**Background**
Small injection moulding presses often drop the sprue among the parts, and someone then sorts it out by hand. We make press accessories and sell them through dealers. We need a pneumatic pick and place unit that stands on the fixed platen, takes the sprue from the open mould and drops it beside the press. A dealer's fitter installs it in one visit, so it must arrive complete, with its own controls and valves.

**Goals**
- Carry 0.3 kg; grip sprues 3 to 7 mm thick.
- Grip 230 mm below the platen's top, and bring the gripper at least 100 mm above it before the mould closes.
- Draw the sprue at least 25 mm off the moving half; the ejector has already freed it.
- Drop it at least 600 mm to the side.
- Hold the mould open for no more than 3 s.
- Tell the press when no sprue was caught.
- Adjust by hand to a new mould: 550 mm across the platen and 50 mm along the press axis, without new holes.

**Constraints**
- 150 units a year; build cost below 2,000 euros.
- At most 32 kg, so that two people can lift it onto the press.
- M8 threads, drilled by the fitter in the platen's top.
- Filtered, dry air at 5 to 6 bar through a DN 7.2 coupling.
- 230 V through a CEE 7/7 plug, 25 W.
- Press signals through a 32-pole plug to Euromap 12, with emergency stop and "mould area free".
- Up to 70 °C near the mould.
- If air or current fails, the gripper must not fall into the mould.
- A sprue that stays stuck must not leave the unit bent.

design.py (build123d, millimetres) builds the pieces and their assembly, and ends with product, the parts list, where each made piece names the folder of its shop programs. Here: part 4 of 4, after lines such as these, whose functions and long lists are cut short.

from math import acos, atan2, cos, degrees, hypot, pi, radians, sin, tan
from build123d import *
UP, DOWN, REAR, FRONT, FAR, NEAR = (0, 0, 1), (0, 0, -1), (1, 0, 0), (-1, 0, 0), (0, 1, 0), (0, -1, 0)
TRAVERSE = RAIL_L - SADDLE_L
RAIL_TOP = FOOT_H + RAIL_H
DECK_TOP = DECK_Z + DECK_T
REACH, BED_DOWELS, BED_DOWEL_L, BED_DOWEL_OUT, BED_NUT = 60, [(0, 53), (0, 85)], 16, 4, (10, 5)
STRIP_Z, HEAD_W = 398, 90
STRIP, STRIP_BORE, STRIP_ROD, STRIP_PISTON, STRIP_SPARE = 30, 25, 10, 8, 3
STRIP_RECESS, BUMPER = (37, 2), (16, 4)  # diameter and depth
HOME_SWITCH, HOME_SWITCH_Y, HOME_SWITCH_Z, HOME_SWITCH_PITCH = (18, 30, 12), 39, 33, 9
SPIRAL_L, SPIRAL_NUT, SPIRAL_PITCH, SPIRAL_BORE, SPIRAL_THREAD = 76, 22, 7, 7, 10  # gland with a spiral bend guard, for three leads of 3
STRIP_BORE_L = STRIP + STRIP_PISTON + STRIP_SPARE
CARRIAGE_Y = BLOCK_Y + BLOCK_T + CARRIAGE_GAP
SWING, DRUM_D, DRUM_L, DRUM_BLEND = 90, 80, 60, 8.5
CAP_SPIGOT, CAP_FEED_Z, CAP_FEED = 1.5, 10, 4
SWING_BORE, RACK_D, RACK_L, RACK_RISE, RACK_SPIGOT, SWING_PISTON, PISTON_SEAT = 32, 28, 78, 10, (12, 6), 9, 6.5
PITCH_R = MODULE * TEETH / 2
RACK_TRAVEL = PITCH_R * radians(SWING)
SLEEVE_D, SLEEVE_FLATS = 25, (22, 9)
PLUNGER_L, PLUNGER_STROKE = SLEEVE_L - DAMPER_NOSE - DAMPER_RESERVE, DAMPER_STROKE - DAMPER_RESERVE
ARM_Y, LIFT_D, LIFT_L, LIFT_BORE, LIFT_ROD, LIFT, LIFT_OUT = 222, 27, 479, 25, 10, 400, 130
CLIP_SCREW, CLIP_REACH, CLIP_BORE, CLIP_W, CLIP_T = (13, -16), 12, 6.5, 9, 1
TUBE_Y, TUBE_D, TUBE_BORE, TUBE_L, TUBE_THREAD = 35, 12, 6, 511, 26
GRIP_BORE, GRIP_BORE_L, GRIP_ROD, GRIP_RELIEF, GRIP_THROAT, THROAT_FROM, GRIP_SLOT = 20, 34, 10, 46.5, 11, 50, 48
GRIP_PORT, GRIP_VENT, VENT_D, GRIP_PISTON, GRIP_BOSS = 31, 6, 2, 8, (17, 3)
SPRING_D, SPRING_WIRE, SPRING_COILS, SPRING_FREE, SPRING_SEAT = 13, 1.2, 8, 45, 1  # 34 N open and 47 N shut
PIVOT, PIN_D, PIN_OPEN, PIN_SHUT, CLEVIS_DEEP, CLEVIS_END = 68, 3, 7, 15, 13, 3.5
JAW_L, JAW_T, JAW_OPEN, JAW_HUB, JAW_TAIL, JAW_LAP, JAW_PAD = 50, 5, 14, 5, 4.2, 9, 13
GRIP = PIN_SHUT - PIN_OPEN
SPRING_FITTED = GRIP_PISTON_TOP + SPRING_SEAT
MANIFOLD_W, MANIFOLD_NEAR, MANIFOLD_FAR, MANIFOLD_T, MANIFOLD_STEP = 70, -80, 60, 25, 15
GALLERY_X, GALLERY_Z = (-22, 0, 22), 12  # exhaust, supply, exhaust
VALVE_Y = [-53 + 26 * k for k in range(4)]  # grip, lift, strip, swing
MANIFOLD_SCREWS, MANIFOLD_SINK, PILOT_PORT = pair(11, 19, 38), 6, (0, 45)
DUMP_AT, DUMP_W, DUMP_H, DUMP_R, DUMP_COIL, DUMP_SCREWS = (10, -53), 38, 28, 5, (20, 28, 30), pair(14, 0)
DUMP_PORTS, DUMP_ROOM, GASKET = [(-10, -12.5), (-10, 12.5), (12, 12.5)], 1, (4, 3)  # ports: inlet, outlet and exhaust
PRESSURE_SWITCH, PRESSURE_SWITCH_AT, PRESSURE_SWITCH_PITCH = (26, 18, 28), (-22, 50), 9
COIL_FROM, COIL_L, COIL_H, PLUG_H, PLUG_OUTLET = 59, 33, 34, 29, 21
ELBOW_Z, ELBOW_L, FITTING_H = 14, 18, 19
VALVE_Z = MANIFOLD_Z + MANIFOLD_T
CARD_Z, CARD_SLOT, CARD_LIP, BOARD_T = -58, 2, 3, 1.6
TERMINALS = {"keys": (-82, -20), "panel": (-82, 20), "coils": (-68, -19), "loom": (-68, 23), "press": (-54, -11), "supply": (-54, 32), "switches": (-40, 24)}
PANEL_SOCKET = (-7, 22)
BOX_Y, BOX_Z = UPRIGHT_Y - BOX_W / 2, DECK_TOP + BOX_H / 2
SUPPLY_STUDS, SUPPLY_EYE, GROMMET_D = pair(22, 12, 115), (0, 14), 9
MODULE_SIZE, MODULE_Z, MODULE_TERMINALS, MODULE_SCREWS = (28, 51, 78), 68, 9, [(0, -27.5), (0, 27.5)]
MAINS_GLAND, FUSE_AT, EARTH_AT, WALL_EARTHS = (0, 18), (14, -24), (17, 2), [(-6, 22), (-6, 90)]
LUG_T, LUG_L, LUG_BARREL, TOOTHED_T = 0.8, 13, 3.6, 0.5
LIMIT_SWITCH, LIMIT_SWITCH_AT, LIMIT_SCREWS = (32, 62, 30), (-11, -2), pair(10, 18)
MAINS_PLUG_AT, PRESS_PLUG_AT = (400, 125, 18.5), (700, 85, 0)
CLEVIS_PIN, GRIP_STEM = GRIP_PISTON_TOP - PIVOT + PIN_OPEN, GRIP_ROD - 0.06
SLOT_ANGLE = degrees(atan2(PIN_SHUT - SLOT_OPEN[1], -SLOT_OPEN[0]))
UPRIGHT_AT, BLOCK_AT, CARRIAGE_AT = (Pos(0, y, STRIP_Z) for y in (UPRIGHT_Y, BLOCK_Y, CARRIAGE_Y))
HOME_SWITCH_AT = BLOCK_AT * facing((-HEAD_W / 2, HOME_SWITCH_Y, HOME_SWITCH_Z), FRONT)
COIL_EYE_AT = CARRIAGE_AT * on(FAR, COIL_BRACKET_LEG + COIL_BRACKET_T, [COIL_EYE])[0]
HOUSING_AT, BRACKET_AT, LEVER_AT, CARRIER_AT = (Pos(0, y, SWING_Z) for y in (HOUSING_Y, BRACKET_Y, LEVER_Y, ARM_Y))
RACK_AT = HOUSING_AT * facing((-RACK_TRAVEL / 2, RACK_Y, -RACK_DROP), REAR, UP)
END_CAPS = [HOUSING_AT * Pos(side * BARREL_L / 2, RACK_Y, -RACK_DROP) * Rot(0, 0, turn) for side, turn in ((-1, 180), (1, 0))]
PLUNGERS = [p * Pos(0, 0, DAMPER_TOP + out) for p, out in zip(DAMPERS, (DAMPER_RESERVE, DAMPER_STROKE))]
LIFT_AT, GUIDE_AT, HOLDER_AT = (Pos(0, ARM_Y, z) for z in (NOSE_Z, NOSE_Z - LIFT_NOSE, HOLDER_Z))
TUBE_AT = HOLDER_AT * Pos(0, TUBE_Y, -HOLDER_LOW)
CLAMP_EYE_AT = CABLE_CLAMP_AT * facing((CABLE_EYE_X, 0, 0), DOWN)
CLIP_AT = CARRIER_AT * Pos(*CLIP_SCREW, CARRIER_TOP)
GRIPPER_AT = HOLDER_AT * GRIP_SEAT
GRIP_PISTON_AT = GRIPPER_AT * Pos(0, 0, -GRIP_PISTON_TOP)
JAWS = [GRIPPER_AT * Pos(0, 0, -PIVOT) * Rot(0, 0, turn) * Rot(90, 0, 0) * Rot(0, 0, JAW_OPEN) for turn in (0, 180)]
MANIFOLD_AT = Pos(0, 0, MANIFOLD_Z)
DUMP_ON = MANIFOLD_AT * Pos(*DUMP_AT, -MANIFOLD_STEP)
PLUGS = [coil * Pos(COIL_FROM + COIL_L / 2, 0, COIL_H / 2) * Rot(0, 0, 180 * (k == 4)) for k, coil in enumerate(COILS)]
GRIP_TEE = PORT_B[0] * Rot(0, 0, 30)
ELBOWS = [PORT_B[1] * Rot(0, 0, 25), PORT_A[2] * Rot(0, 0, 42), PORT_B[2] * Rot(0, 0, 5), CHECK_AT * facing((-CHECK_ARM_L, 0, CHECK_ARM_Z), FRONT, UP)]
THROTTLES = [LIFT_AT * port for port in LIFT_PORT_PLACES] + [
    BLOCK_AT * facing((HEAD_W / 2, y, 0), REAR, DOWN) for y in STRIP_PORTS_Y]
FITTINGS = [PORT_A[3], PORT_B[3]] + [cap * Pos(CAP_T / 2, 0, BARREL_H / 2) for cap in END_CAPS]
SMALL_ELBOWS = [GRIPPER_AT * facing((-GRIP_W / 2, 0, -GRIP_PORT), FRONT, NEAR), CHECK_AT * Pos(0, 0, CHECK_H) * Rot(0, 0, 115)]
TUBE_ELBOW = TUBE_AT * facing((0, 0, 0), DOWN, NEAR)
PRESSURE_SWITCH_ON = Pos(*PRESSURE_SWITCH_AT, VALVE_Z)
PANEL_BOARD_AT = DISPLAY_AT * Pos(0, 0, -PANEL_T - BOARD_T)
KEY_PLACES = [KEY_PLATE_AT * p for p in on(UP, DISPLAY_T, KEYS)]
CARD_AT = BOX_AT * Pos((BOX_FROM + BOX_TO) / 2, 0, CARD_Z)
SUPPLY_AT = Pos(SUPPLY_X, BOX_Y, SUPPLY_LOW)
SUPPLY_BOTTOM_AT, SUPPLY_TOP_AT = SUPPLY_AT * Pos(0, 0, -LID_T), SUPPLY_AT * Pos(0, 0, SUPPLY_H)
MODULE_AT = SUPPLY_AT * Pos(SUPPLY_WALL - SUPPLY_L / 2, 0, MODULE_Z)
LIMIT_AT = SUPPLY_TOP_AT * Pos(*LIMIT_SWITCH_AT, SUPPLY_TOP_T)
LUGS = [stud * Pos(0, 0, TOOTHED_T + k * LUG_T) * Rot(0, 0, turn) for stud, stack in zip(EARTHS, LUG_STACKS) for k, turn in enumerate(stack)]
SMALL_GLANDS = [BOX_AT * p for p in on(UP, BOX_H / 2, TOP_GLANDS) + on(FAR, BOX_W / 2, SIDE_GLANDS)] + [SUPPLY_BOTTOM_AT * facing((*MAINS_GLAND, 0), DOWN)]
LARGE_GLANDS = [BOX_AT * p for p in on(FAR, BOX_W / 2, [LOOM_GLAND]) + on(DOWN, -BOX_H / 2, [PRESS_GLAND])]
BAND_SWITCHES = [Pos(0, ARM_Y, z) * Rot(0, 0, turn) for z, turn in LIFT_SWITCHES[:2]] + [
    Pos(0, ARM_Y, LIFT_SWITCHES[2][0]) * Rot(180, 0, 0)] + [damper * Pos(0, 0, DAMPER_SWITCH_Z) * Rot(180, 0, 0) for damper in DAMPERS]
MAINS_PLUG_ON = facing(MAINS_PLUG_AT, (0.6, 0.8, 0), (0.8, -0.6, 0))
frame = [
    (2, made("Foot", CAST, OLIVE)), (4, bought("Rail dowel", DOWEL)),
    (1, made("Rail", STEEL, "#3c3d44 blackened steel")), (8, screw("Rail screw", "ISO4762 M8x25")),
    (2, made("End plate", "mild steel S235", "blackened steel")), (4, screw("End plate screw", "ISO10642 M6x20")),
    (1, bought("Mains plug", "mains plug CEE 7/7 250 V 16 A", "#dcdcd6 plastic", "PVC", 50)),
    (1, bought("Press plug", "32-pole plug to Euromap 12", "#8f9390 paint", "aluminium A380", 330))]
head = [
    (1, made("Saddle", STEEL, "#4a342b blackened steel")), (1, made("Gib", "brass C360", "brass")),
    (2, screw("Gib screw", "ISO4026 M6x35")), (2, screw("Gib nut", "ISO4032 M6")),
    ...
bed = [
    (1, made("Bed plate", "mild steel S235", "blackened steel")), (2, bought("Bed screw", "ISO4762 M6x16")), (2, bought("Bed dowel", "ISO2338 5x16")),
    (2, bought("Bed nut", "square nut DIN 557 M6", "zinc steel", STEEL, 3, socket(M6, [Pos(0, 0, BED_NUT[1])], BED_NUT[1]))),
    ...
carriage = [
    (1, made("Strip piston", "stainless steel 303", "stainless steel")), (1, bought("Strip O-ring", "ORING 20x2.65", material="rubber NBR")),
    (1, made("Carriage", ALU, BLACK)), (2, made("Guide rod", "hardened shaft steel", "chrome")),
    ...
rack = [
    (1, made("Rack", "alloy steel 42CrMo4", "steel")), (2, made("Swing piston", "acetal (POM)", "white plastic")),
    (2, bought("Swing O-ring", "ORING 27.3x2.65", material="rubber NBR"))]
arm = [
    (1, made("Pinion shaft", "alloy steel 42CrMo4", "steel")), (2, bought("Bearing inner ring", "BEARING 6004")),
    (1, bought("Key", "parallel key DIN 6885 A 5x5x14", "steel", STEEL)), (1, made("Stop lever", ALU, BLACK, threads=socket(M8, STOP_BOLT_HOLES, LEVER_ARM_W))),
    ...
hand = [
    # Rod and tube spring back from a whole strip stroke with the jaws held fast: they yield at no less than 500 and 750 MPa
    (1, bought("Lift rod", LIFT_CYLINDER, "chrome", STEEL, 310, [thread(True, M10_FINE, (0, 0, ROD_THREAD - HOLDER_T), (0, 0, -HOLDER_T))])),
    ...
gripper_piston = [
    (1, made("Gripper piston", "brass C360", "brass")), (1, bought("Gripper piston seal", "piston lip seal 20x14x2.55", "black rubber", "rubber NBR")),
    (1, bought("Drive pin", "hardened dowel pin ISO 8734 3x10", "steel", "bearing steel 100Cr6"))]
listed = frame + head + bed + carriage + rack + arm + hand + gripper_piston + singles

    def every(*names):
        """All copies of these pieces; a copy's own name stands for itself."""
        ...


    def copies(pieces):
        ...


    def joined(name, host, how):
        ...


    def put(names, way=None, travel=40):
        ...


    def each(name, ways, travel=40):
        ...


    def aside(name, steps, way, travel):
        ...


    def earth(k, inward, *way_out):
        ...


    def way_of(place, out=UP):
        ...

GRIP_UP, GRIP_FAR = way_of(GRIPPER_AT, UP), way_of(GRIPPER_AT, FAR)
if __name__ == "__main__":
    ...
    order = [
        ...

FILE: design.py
        *aside("control box", [
            put("Control sleeve"), put("Rating plate", UP), put("Rating plate screw", UP),
            *[put(copy, way_of(place)) for copy, place in zip(every("Small gland", "Large gland"), SMALL_GLANDS[:-1] + LARGE_GLANDS)],
            *aside("lid", [put("Rear lid"), put("Lid stud", FRONT), put("Grommet", REAR, 15)], REAR, 30), put("Lid screw", REAR),
            *aside("supply", [put("Supply sleeve"), *earth(2, NEAR, [0, 0, -45]), *earth(3, NEAR, [0, 0, 55]), put("Supply module", UP, 110), put("Module screw", FRONT)], REAR, 30),
            *[{"put": [copy], "path": [[10, 0, 0], [0, 0, z]]} for copy, z in zip(every("Stud nut"), (-30, -30, 30, 30))],
            *aside("supply bottom", [put("Supply bottom"), *earth(1, UP), put("Mains gland, Fuse holder", DOWN), put("Lock nut", UP)], DOWN, 40),
            *aside("supply top", [put("Supply top"), *earth(4, DOWN), put("Parking stud", DOWN, 45)], UP, 40), *each("Supply screw", [UP] * 4 + [DOWN] * 4),
            put("Limit switch", UP), put("Parking nut", UP)], NEAR, 120),
        put("Box screw", DOWN, 40),
        *aside("manifold", [put("Manifold"), put("Gallery plug", FAR), put("Dump gasket", DOWN), put("Dump valve", DOWN), put("Dump valve screw", DOWN, 50)], UP, 80),
        put("Manifold screw", UP), put("Silencer, Air inlet", NEAR),
        put("Valve, Coil, Coil plug", UP, 60), put("Swing valve, Swing coil, Swing coil plug", UP, 60),
        put("Valve screw", UP, 80), put("Pressure switch", UP, 50), put("Pressure switch screw", UP, 60), put("Pilot fitting", UP, 60),
        put("Blanking plug, Valve fitting", UP), put("Check valve", UP), put("Tee", UP, 70), put("Elbow-1, Elbow-2, Elbow-3", UP, 70), put("Elbow-4", FRONT), put("Pilot elbow", UP),
        # Both boards go in, and come out, at the front of the mounted box; there the leads are wired to their plugs and plugged in
        put("Sequence board", FRONT, 230),
        *aside("front", [
            put("Control front"), put("Key plate", FRONT), put("Key plate screw", FRONT), put("Key bezel", FRONT), put("Stop key, Reset key, Green key, Key switch", FRONT), put("Key nut", REAR),
            put("Display plate", FRONT), put("Display screw", FRONT),
            *aside("panel board", [put("Panel board"), put("Delay trimmer", REAR)], REAR, 40), put("Display nut", REAR), put("Delay knob", FRONT)], FRONT, 40),
        put("Front screw", FRONT),
        put("Mains plug, Press plug", UP)]

    # ------------------------------------------------------------ hoses and cables

    def end(body, place, point, out, toward=1):
        """Where a hose or lead leaves (toward 1) or enters (-1) the part at that place."""
        return [body, [round(v, 1) for v in (place * Pos(point)).position], [toward * v for v in way_of(place, out)]]

    def line(d, finish, *stops):
        """Each stop is an end, a body's name for the points that follow, or a point; the run passes smoothly through them."""
        run, body = [], None
        for stop in stops:
            if isinstance(stop, str):
                body = stop
            else:
                run.append(list(stop) if isinstance(stop[0], str) else [body, [round(v, 1) for v in stop], None])
                body = run[-1][0]
        for k, stop in enumerate(run):
            if stop[2] is None:
                before, here, after = (Vector(run[min(max(k + i, 0), len(run) - 1)][1]) for i in (-1, 0, 1))
                stop[2] = [round(v, 3) for v in sum((leg.normalized() for leg in (here - before, after - here) if leg.length), Vector()).normalized()]
        return {"d": d, "finish": finish, "through": run}

    def via(body, point, way):
        """A point that a run passes in a given direction."""
        return end(body, Location(), point, Vector(way).normalized())

    def elbow_end(body, place, toward=1, rise=ELBOW_Z, reach=ELBOW_L):
        return end(body, place, (reach, 0, rise), REAR, toward)

    def through_gland(place, height, toward):
        """The two ends of a gland's bore, outward (1) or inward (-1)."""
        return [end("head", place, (0, 0, z), UP, toward) for z in (-10, height)[::toward]]

    def terminal(name, offset=0, toward=-1):
        """A place on a socket of the sequence board, so far along its row of poles."""
        return end("head", CARD_AT * Pos(*TERMINALS[name], 0), (0, offset, BOARD_T + 2), UP, toward)

    def forward(name, offset, z, toward=-1):
        """A lead's way through the box at that height, to its socket (-1) or from it (1), with a loop that reaches out of the box's mouth."""
        x, y = TERMINALS[name][0], BOX_Y + TERMINALS[name][1] + offset
        return [via("head", (20, y, z), (toward, 0, 0)), via("head", (x + 32, y, BOX_Z + 50), (toward, 0, 0)), via("head", (x, y, BOX_Z + 18), (0, 0, toward)), terminal(name, offset, toward)][::-toward]

    def beside(stops, x=0, z=0):
        """The same way, for a lead that runs next to another."""
        return [[body, [round(v, 2) for v in Vector(point) + (x, 0, z)], way] for body, point, way in stops]

    def hank(x, y, rx, ry, turns, d, first, height):
        loops = []
        for k in range(1, 8 * turns - 1):
            a, shrink = radians(first + 45 * k), 1.6 * d * k / 8
            loops.append((x + (rx - shrink) * cos(a), y + (ry - shrink) * sin(a), d + k * d / 8 + (height - shrink) * ((1 + cos(radians(45 * k))) / 2) ** 2))
        return loops

    HOSE, LEAD_BLACK, LEAD_GREY, EARTH = "#1560d8 plastic", "black rubber", "#aeb0a8 plastic", "#9cc22a plastic"
    lead_of = lambda body, place, d: end(body, place, (d / 2 + 6.5, 0, -17), UP)
    lug_end = lambda k, toward=1: end("head", LUGS[k], (LUG_L - 1, 0, LUG_BARREL / 2), REAR, toward)
    module_terminal = lambda y, toward=1: end("head", MODULE_AT, (0.75 * MODULE_SIZE[0], y, MODULE_TERMINALS - MODULE_SIZE[2] / 2), DOWN, toward)

    # Air, 5 to 6 bar, from the inlet through the dump valve to the supply gallery. Without current the dump valve shuts the inlet and vents
    # the gallery, so that a stop leaves no cylinder driven; the reset key lets the pressure rise again, slowly.
    # Port A of a 5/2 valve is open to the gallery at rest, and port B while its coil is on.
    #   Lift: A raises the arm through the check valve, which the gallery holds open, and which locks the arm when this is vented.
    #     The cushions take 0.97 J; hand and payload bring 1.2 kg at 1.2 m/s, or 0.87 J.
    #   Strip: A draws back.
    #   Swing: A brings the arm home. With both coils off, or under 3 bar, the valve shuts both chambers, and these hold the arm where it is.
    #   Vents: a button on the check valve, and one on each fitting of the swing valve, let out the air that is held.
    #   Grip: B shuts the jaws through the orifice, and A is plugged. The pressure switch is set to 4 bar.
    hoses = [
        line(6, HOSE, elbow_end("head", ELBOWS[3]), (-80, -24, 625), (-125, 15, 716), (-176, 112, 745), "arm", (-177, 214, 689), (-135, 264, 581), (-95, 235, 445), elbow_end("arm", THROTTLES[0], -1)),
        line(6, HOSE, elbow_end("head", ELBOWS[0]), (54, -10, 569), (95, 0, 602), (162, 20, 660), (196, 15, 775), (165, 70, 890), "arm", (70, 145, 920), (-2, 192, 855), elbow_end("arm", THROTTLES[1], -1)),
        line(6, HOSE, elbow_end("head", GRIP_TEE), (52, -31, 569), (90, -15, 600), (152, 10, 660), (190, 20, 775), (164, 55, 872), (110, 130, 895), "hand", (30, 230, 820), (0, 257, 700), end("hand", TUBE_AT, (0, 0, TUBE_L + 16), UP, -1)),
        line(6, HOSE, end("head", FITTINGS[1], (0, 0, FITTING_H), UP), (6, 25, 640), (-25, 35, 702), (-85, 68, 735), "carriage", (-120, 125, 675), (-95, 140, 580), end("carriage", FITTINGS[2], (0, 0, FITTING_H), UP, -1)),
        line(6, HOSE, end("head", FITTINGS[0], (0, 0, FITTING_H), UP), (-28, 30, 635), (-20, 22, 705), (55, 12, 739), (120, 28, 710), "carriage", (130, 85, 630), (100, 125, 530), end("carriage", FITTINGS[3], (0, 0, FITTING_H), UP, -1)),
        line(6, HOSE, elbow_end("head", ELBOWS[1]), via("head", (42, 22, 579), (1, 0.2, 0.6)), (111, 29, 588), (165, 38, 562), (199, 34, 490), (180, 36, 420), "bed", (125, 60, 360), (80, 80, 352), elbow_end("bed", THROTTLES[3], -1)),
        line(6, HOSE, elbow_end("head", ELBOWS[2]), via("head", (62, 8, 573), (1, 0.2, 0.45)), (112, 20, 577), (150, 32, 548), (176, 44, 480), (160, 48, 410), "bed", (122, 50, 352), (80, 54, 348), elbow_end("bed", THROTTLES[2], -1)),
        line(4, HOSE, elbow_end("head", SMALL_ELBOWS[1], 1, 9, 13), (-38, 25, 606), (-28, 62, 585), (-4, 55, 560), end("head", Pos(*PILOT_PORT, VALVE_Z), (0, 0, 16), UP, -1)),
        line(4, HOSE, end("head", GRIP_TEE, (0, 0, ELBOW_Z + ELBOW_L), UP), (12, -30, 606), (0, 15, 604), (-20, 48, 570), end("head", PRESSURE_SWITCH_ON, (0, 0, PRESSURE_SWITCH[2]), UP, -1)),
        line(4, LEAD_BLACK, elbow_end("hand", TUBE_ELBOW, 1, 9, 13), (-6, 226, 106), (-24, 222, 100), (-32, 240, 91), elbow_end("hand", SMALL_ELBOWS[0], -1, 9, 13))]

    # Supply rails
    #   230 V mains, 1 A fuse: plug, fuse holder, supply module. The earth core has a stud of its own on the sleeve; a second one bonds module, bottom and top.
    #   24 V, 1.1 A: supply module to the sequence board. It feeds keys, switches, the press's signal contacts and the 5 V regulator.
    #   24 V stop rail: through the stop key's first contact. It feeds the switches for arm up and swung out, and these alone the relay for mould area free.
    #   24 V coil rail, 0.65 A at most: from the stop rail through the press's emergency stop and its guard. Any of the three drops the dump valve,
    #     all other valves, and the relays that let the mould close and the ejector run.
    #   5 V, 0.1 A: controller and panel board.
    # Dump valve and five valve coils: a transistor output and a lead each.
    # Lift and swing switches: inputs, by five leads in the wrapped loom. Strip, pressure and limit switch: inputs, a lead each.
    # Euromap 12, by the thick cable of 16 cores: from the press 1/9, 3/11, 2, 5 and 16; to it 19/27 (the stop key's second contact), 18/26, 17, 20, 21, 22 and 32.
    def coil_lead(k, gland):
        """The leads to the inner glands pass under the coils."""
        x, y, _ = gland.position
        under = [via("head", (x + 16, y + 6, 502), (-1, -0.4, -0.15))] * (x < COIL_FROM + COIL_L)
        return line(5, LEAD_GREY, end("head", PLUGS[k], (27, 0, PLUG_OUTLET), REAR), via("head", (124 + 2 * k, VALVE_Y[k] - 2 * k, 537), (-0.1, -0.1 * k, -1)),
                    *under, *through_gland(gland, 22, -1), *forward("coils", 7 * k - 17.5, 392 - 7 * (k % 2 == 0)))

    # The three leads of the arm leave the carriage's gland side by side, and hang in a loop that follows the swing
    arm_loop = [end("carriage", COIL_EYE_AT, (0, 0, z), UP) for z in (-10, SPIRAL_L)] + [via("arm", (60, 226, 416), (-0.5, 0.6, -0.65))]
    arm_climb = [via("arm", (26, 268, 358), (-0.5, 1, 0)), via("arm", (12, 284, 395), UP), via("arm", (14, 274, 446), (0.2, -0.7, 1)),
                 *[end("arm", CLIP_AT, (CLIP_REACH, y, CLIP_BORE / 2 + CLIP_T + 0.2), NEAR) for y in (30, -CLIP_W / 2)],
                 *[end("arm", CLAMP_EYE_AT, (0, 0, z), DOWN) for z in (SPIRAL_L, -12)]]
    loom_fork = via("carriage", (96, 72, 428), (0, 0.15, 1))
    swing_fork = [loom_fork, via("carriage", (98, 96, 424), (0, 1, -0.5)), via("carriage", (93, 121, 400), DOWN)]

    leads = [
        *[coil_lead(k, SMALL_GLANDS[i]) for k, i in enumerate((1, 0, 3, 2))],
        line(5, LEAD_GREY, end("head", PLUGS[4], (27, 0, PLUG_OUTLET), REAR), (-15, 72, 520), (40, 72, 500), (68, 58, 455), *through_gland(SMALL_GLANDS[4], 22, -1), (60, -30, 410), *forward("coils", 10.5, 385)),
        line(4, LEAD_BLACK, end("head", DUMP_ON, (-DUMP_COIL[0] / 2, 0, -DUMP_H - DUMP_COIL[2] / 2), FRONT), *forward("coils", 17.5, 0)[1:]),
        line(3, LEAD_BLACK, end("head", PRESSURE_SWITCH_ON, (0, PRESSURE_SWITCH[1] / 2, 6), FAR), (0, 80, 503), (50, 78, 484), (72, 60, 452), *through_gland(SMALL_GLANDS[5], 22, -1), (70, -12, 424), *forward("switches", 1.75, 400)),
        line(3, LEAD_BLACK, end("bed", HOME_SWITCH_AT, (0, -HOME_SWITCH[1] / 2, 6), NEAR), (-52, 84, 474), (-30, 92, 492), "head", (38, 76, 486), (62, 62, 440), via("head", (74, 62, 385), (0.1, -0.1, -1)),
             *through_gland(SMALL_GLANDS[7], 22, -1), *forward("switches", -8.75, 368)),
        line(4, "#7d7d78 plastic", end("head", LIMIT_AT, (0, LIMIT_SWITCH[1] / 2 + 8, LIMIT_SWITCH[2] / 2), FAR), (162, 16, 472), (189, -10, 458), (217, -73, 390), (196, -100, 350), (150, -120, 350), (138, -105, 380),
             (114, -93, 415), (110, -93, 452), (110, -72, 471), (110, 0, 469), (108, 30, 445), (100, 54, 402), *through_gland(SMALL_GLANDS[6], 22, -1), via("head", (76, -12, 378), FRONT), *forward("switches", 10.5, 376)),

        line(9, LEAD_BLACK, *forward("loom", -5, 386, 1), via("head", (58, -26, 402), (1, 0, 0.3)), *through_gland(LARGE_GLANDS[0], 25, 1), via("head", (110, 68, 384), (0.55, 0, -1)),
             via("head", (124, 40, 334), DOWN), via("head", (118, 70, 306), FAR), "carriage", via("carriage", (116, 100, 350), UP), loom_fork, end("carriage", COIL_EYE_AT, (0, 0, -10), UP)),
        line(3, LEAD_BLACK, *beside(arm_loop, -1.5, 0.85), *beside(arm_climb, -1.5), (18, 198, 612), (-8, 202, 645), lead_of("arm", BAND_SWITCHES[0], LIFT_D)),
        line(3, LEAD_BLACK, *beside(arm_loop, 1.5, 0.85), *beside(arm_climb, 1.5), (30, 214, 610), (24, 206, 640), (20, 230, 685), lead_of("arm", BAND_SWITCHES[1], LIFT_D)),
        line(3, LEAD_BLACK, *beside(arm_loop, 0, -1.75), (34, 238, 386), lead_of("arm", BAND_SWITCHES[2], LIFT_D)),
        line(3, LEAD_BLACK, *beside(swing_fork, 1.5), via("carriage", (90, 140, 352), FAR), via("carriage", (88, 158, 380), UP), via("carriage", (85, 169, 396), (-0.3, 1, 0)), lead_of("carriage", BAND_SWITCHES[3], SLEEVE_D)),
        line(3, LEAD_BLACK, *beside(swing_fork, -1.5), via("carriage", (91, 123, 372), DOWN), (70, 126, 358), (-60, 130, 356), (-92, 146, 374), via("carriage", (-86, 169, 398), (0.4, 1, 0)), lead_of("carriage", BAND_SWITCHES[4], SLEEVE_D)),
        line(5, "#b8b8b8 plastic", end("head", PANEL_BOARD_AT, (*PANEL_SOCKET, 0), DOWN), (-88, -14, 396), terminal("panel")),
        # Each key wire has a pole of its own: four for the stop key, two for each of the others
        *[line(1.5, ("#b0201c plastic", LEAD_BLACK)[pole % 2], end("head", key, (x, y, -26), DOWN), terminal("keys", 2.5 * pole - 13.75))
          for pole, (key, x, y) in enumerate([(KEY_PLACES[0], x, 3) for x in (3, -3)] + [(key, x, -3) for key in KEY_PLACES for x in (3, -3)])],
        line(4, LEAD_BLACK, module_terminal(-5), end("head", SUPPLY_AT, (-26, *SUPPLY_EYE), FRONT), end("head", SUPPLY_AT, (-40, *SUPPLY_EYE), FRONT), (80, -22, 366), *forward("supply", 0, 366)),
        line(6.5, LEAD_GREY, end("head", SMALL_GLANDS[-1], (0, 0, -14), UP), end("head", SMALL_GLANDS[-1], (0, 0, 22), UP), (156, -6, 225), (207, 26, 170), "frame", (281, 54, 140), (347, 68, 122),
             *hank(385, 190, 130, 120, 4, 6.5, 253, 95), (330, 72, 70), end("frame", MAINS_PLUG_ON, (0, 0, -62), UP)),
        line(2, "#6b3d1e plastic", end("head", SMALL_GLANDS[-1], (0, 0, -14), DOWN), (156, -30, 368), end("head", SUPPLY_BOTTOM_AT * Pos(*FUSE_AT, 0), (0, 2, 32), DOWN)),
        line(2, "#6b3d1e plastic", end("head", SUPPLY_BOTTOM_AT * Pos(*FUSE_AT, 0), (-4.5, 0, 24), FRONT), module_terminal(-17, -1)),
        line(2, "#2a4fb0 plastic", end("head", SMALL_GLANDS[-1], (0, 0, -14), DOWN), (142, -18, 352), module_terminal(17, -1)),
        line(2, EARTH, end("head", SMALL_GLANDS[-1], (0, 0, -14), DOWN), (152, -14, 366), (166, 0, 362), lug_end(1, -1)),
        line(2, EARTH, lug_end(2), (150, -4, 385), (148, -24, 360), module_terminal(7, -1)),
        line(2, EARTH, lug_end(3), (166, 2, 404), (166, -10, 345), lug_end(0, -1)),
        line(2, EARTH, lug_end(4), (152, -2, 445), lug_end(5, -1)),
        line(7, "#9aa0a0 plastic", *forward("press", 0, 372, 1), via("head", (66, -42, 364), REAR), end("head", LARGE_GLANDS[1], (0, 0, -24), UP), through_gland(LARGE_GLANDS[1], 25, 1)[0]),
        line(9, "#9aa0a0 plastic", *through_gland(LARGE_GLANDS[1], 25, 1), (116, -24, 212), (172, 6, 160), "frame", (253, 38, 130), (342, 58, 112),
             *hank(490, 170, 160, 125, 3, 9, 232, 90), (420, 95, 60), (540, 180, 55), (665, 215, 40), end("frame", Pos(PRESS_PLUG_AT), (0, 52, 28), NEAR))]

    # ------------------------------------------------------------ the product

    def spot(place, point=(0, 0, 0)):
        return list((place * Pos(point)).position)

    def jaw_slot(place):
        return list(way_of(place * Rot(0, 0, SLOT_ANGLE), REAR))

    BAR = 0.6  # supply pressure in N/mm2; ratings are at 5 bar
    area = lambda bore, rod=0: pi / 4 * (bore ** 2 - rod ** 2)

    SPRING_RATE = 81500 * SPRING_WIRE ** 4 / (8 * (SPRING_D - SPRING_WIRE) ** 3 * SPRING_COILS)

    def drive(joint, by, force, speed, against=0):
        return {"joint": joint, "by": by, "rated": round(force * 0.5 - against, 1), "peak": round(force * BAR - against, 1), "speed": speed}

    def passage(start, finish, bore=1):
        return {"of": "air", "bar": 10 * BAR, "in": start, "out": finish, "bore": bore}

    mouth = lambda elbow, rise=ELBOW_Z, reach=ELBOW_L: spot(elbow, (reach - 2, 0, rise))
    passages = [
        passage(spot(MANIFOLD_AT, (0, MANIFOLD_NEAR - 25, GALLERY_Z)), spot(DUMP_ON, (*DUMP_PORTS[0], -3)), 4),
        passage(spot(DUMP_ON, (*DUMP_PORTS[1], -3)), [*PILOT_PORT, VALVE_Z + 13], 2),
        passage(spot(DUMP_ON, (*DUMP_PORTS[2], -3)), spot(MANIFOLD_AT, (GALLERY_X[2], MANIFOLD_NEAR - 15, GALLERY_Z)), 4),
        passage(mouth(THROTTLES[2]), spot(BLOCK_AT, (STRIP_ROD, -STRIP_RECESS[1] / 2, 0))),
        passage(mouth(THROTTLES[3]), spot(BLOCK_AT, (STRIP_ROD, STRIP_BORE_L / 2, 0))),
        *[passage(spot(fitting, (0, 0, FITTING_H - 2)), spot(cap, (-CAP_SPIGOT - 0.8, 0, CAP_FEED_Z))) for fitting, cap in zip(FITTINGS[2:], END_CAPS)],
        passage(spot(TUBE_AT, (0, 0, TUBE_L + 14)), mouth(TUBE_ELBOW, 9, 13), 2),
        passage(mouth(SMALL_ELBOWS[0], 9, 13), spot(GRIPPER_AT, (-(GRIP_BORE + GRIP_BOSS[0]) / 4, 0, GRIP_BOSS[1] / 2 - GRIP_BORE_L)))]

    product = {
        "name": "Pneumatic sprue picker",
        "yearly": 150,
        "pieces": {name: entry for _, piece in listed for name, entry in piece.items()},
        "bodies": {"frame": copies(frame), "head": copies(head), "bed": copies(bed), "carriage": copies(carriage), "rack": copies(rack), "arm": copies(arm), "hand": copies(hand),
                   "gripper piston": copies(gripper_piston), "rear jaw": ["Jaw-1"], "front jaw": ["Jaw-2"],
                   "home plunger": ["Damper plunger-1", "Stop plunger-1", "Stop pad-1", "Plunger magnet-1"], "out plunger": ["Damper plunger-2", "Stop plunger-2", "Stop pad-2", "Plunger magnet-2"]},
        "joins": [
            *joined("Rail dowel", "Foot", "press"), *joined("Deck dowel", "Column", "press"), *joined("Stop dowel", "Stop block", "press"), *joined("Housing dowel", "Carriage", "press"),
            *joined("Strip bush", "Strip block", "press"), *joined("Bed dowel", "Bed plate", "press"), *joined("Strip bumper", "Strip cover", "press"), *joined("Swing piston", "Rack", "press"),
            *joined("Bearing inner ring", "Pinion shaft", "press"), *joined("Stop pad", "Stop plunger", "press"), *joined("Plunger magnet", "Stop plunger", "glue"), *joined("Dump gasket", "Manifold", "glue"),
            *joined("Stop plunger", "Damper plunger", "rests"),  # it stands on the damper's rod, whose spring brings both up again
            *joined("Swing switch", "Damper sleeve", "clamp"), *joined("Lift switch", "Lift barrel", "clamp"),
            ["Carrier-1", "Lift barrel-1", "clamp"], ["Carrier cap-1", "Lift barrel-1", "clamp"], ["Cable clamp-1", "Lift barrel-1", "clamp"],
            *joined("Guide bush", "Guide block", "press"), ["Pivot pin-1", "Gripper body-1", "press"], ["Drive pin-1", "Gripper piston-1", "press"],
            *joined("Delay trimmer", "Panel board", "solder"), *joined("Delay knob", "Delay trimmer", "press"), *joined("Lid stud", "Rear lid", "press"), *joined("Parking stud", "Supply top", "press"),
            *[[copy, host, "press"] for copy, host in zip(every("Earth stud"), every("Supply bottom", "Supply sleeve", "Supply sleeve", "Supply top"))]],
        "joints": [
            {"name": "traverse", "type": "slide", "on": "frame", "moves": "head", "at": [0, 0, RAIL_TOP], "axis": list(REAR), "range": [0, TRAVERSE], "holds_by": ["Gib-1", "Rail-1"]},
            {"name": "reach", "type": "slide", "on": "head", "moves": "bed", "at": [*BED_DOWELS[1], DECK_TOP], "axis": list(FAR), "range": [0, REACH], "holds_by": ["Bed plate-1", "Deck-1"]},
            {"name": "strip", "type": "slide", "on": "bed", "moves": "carriage", "at": [0, CARRIAGE_Y, STRIP_Z], "axis": list(FAR), "range": [0, STRIP]},
            {"name": "swing", "type": "hinge", "on": "carriage", "moves": "arm", "at": spot(HOUSING_AT, (0, DRUM_L / 2, 0)), "axis": list(NEAR), "range": [0, SWING]},
            {"name": "rack", "type": "slide", "on": "carriage", "moves": "rack", "at": spot(RACK_AT), "axis": list(REAR), "range": [0, RACK_TRAVEL]},
            {"name": "home damper", "type": "slide", "on": "carriage", "moves": "home plunger", "at": spot(PLUNGERS[0]), "axis": list(UP), "range": [0, PLUNGER_STROKE]},
            {"name": "out damper", "type": "slide", "on": "carriage", "moves": "out plunger", "at": spot(PLUNGERS[1]), "axis": list(UP), "range": [-PLUNGER_STROKE, 0]},
            {"name": "lift", "type": "slide", "on": "arm", "moves": "hand", "at": spot(LIFT_AT), "axis": list(DOWN), "range": [-LIFT_OUT, LIFT - LIFT_OUT]},
            {"name": "grip", "type": "slide", "on": "hand", "moves": "gripper piston", "at": spot(GRIP_PISTON_AT), "axis": list(GRIP_UP), "range": [0, GRIP]},
            {"name": "rear jaw", "type": "hinge", "on": "hand", "moves": "rear jaw", "at": spot(JAWS[0]), "axis": list(way_of(JAWS[0], DOWN)), "range": [0, JAW_OPEN]},
            {"name": "front jaw", "type": "hinge", "on": "hand", "moves": "front jaw", "at": spot(JAWS[1]), "axis": list(way_of(JAWS[1], DOWN)), "range": [0, JAW_OPEN]}],
        # The swing ends where a stop bolt has pushed its pad down on the sleeve, 1 before the damper bottoms; the bolts set each end by 2 degrees either way
        "stops": [
            {"joint": "traverse", "at": 0, "between": ["Saddle-1", "End plate-1"]}, {"joint": "traverse", "at": TRAVERSE, "between": ["Saddle-1", "End plate-2"]},
            {"joint": "reach", "at": 0, "between": ["Strip block-1", "Upright-1"]}, {"joint": "reach", "at": REACH, "between": ["Bed dowel-2", "Deck-1"]},
            {"joint": "home damper", "at": 0, "between": ["Stop pad-1", "Damper sleeve-1"]}, {"joint": "out damper", "at": -PLUNGER_STROKE, "between": ["Stop pad-2", "Damper sleeve-2"]},
            {"joint": "strip", "at": 0, "between": ["Strip piston-1", "Strip bumper-1"]}, {"joint": "strip", "at": STRIP, "between": ["Carriage-1", "Strip stop screw-1"]},
            {"joint": "lift", "at": -LIFT_OUT, "between": ["Lift rod-1", "Lift barrel-1"]}, {"joint": "lift", "at": LIFT - LIFT_OUT, "between": ["Lift rod-1", "Lift barrel-1"]},
            {"joint": "grip", "at": 0, "between": ["Gripper piston-1", "Gripper body-1"]}, {"joint": "grip", "at": GRIP, "between": ["Jaw-1", "Jaw-2"]}],
        "loops": [{"between": [body, "gripper piston"], "type": "slot", "at": spot(GRIP_PISTON_AT, (0, 0, CLEVIS_PIN)), "axis": list(GRIP_FAR), "along": jaw_slot(place)}
                  for body, place in zip(("rear jaw", "front jaw"), JAWS)],
        "couples": [{"follows": "rack", "drive": "swing", "ratio": RACK_TRAVEL / SWING, "between": ["Rack-1", "Pinion shaft-1"]}],
        "followers": [{"joint": "home damper", "between": ["Stop pad-1", "Stop bolt-1"], "toward": 1}, {"joint": "out damper", "between": ["Stop pad-2", "Stop bolt-2"], "toward": 1}],
        "springs": [{"copy": "Gripper spring-1", "from": ["gripper piston", spot(GRIP_PISTON_AT)], "to": ["hand", spot(GRIPPER_AT, (0, 0, SPRING_SEAT))]}],
        "drives": [
            drive("strip", ["Strip block-1", "Strip piston-1"], area(STRIP_BORE, STRIP_ROD), 300),
            drive("swing", ["Swing housing-1", "Pinion shaft-1"], area(SWING_BORE) * PITCH_R / 1000, 150),
            drive("lift", ["Lift barrel-1", "Lift rod-1"], area(LIFT_BORE, LIFT_ROD), 1200),
            drive("grip", ["Gripper body-1", "Gripper piston-1"], area(GRIP_BORE, GRIP_ROD), 80, against=SPRING_RATE * (SPRING_FREE - SPRING_FITTED + GRIP))],
        "tools": [{"on": "Gripper body-1", "at": spot(GRIPPER_AT, (0, 0, JAW_PAD / 2 - PIVOT - JAW_L)), "payload_kg": 0.3}],
        "cables": hoses + leads,
        "order": order,
        # Dip into the mould, reach out, grip, strip the sprue, rise, swing aside, drop it and return
        "show": [
            {"move": {"lift": LIFT - LIFT_OUT}, "seconds": 0.6}, {"move": {"strip": STRIP}, "seconds": 0.4}, {"move": {"grip": GRIP}, "seconds": 0.3},
            {"move": {"strip": 0}, "seconds": 0.4}, {"move": {"lift": -LIFT_OUT}, "seconds": 0.7}, {"move": {"swing": SWING}, "seconds": 0.9},
            {"move": {"lift": 150}, "seconds": 0.6}, {"move": {"grip": 0}, "seconds": 0.3}, {"move": {"lift": -LIFT_OUT}, "seconds": 0.6},
            {"move": {"swing": 0}, "seconds": 0.9}, {"move": {"lift": 0}, "seconds": 0.4}],
        "stands": False,
        "mounted": every("Foot"),  # each by four M8 on the press's fixed platen
        "edge": [0, 1, 190],  # the arm dips beyond the platen's edge
        # The mass is an estimate, for the picker with its rail
        "spec": {"grams": 28000, "volts": 230, "watts": 25, "mates": [["Manifold-1", "G1/4"]],
                 "loads": [{"in": copy, "bar": 10 * BAR} for copy in every("Manifold", "Strip block", "Swing housing", "Gripper body")],
                 "flows": passages},
    }
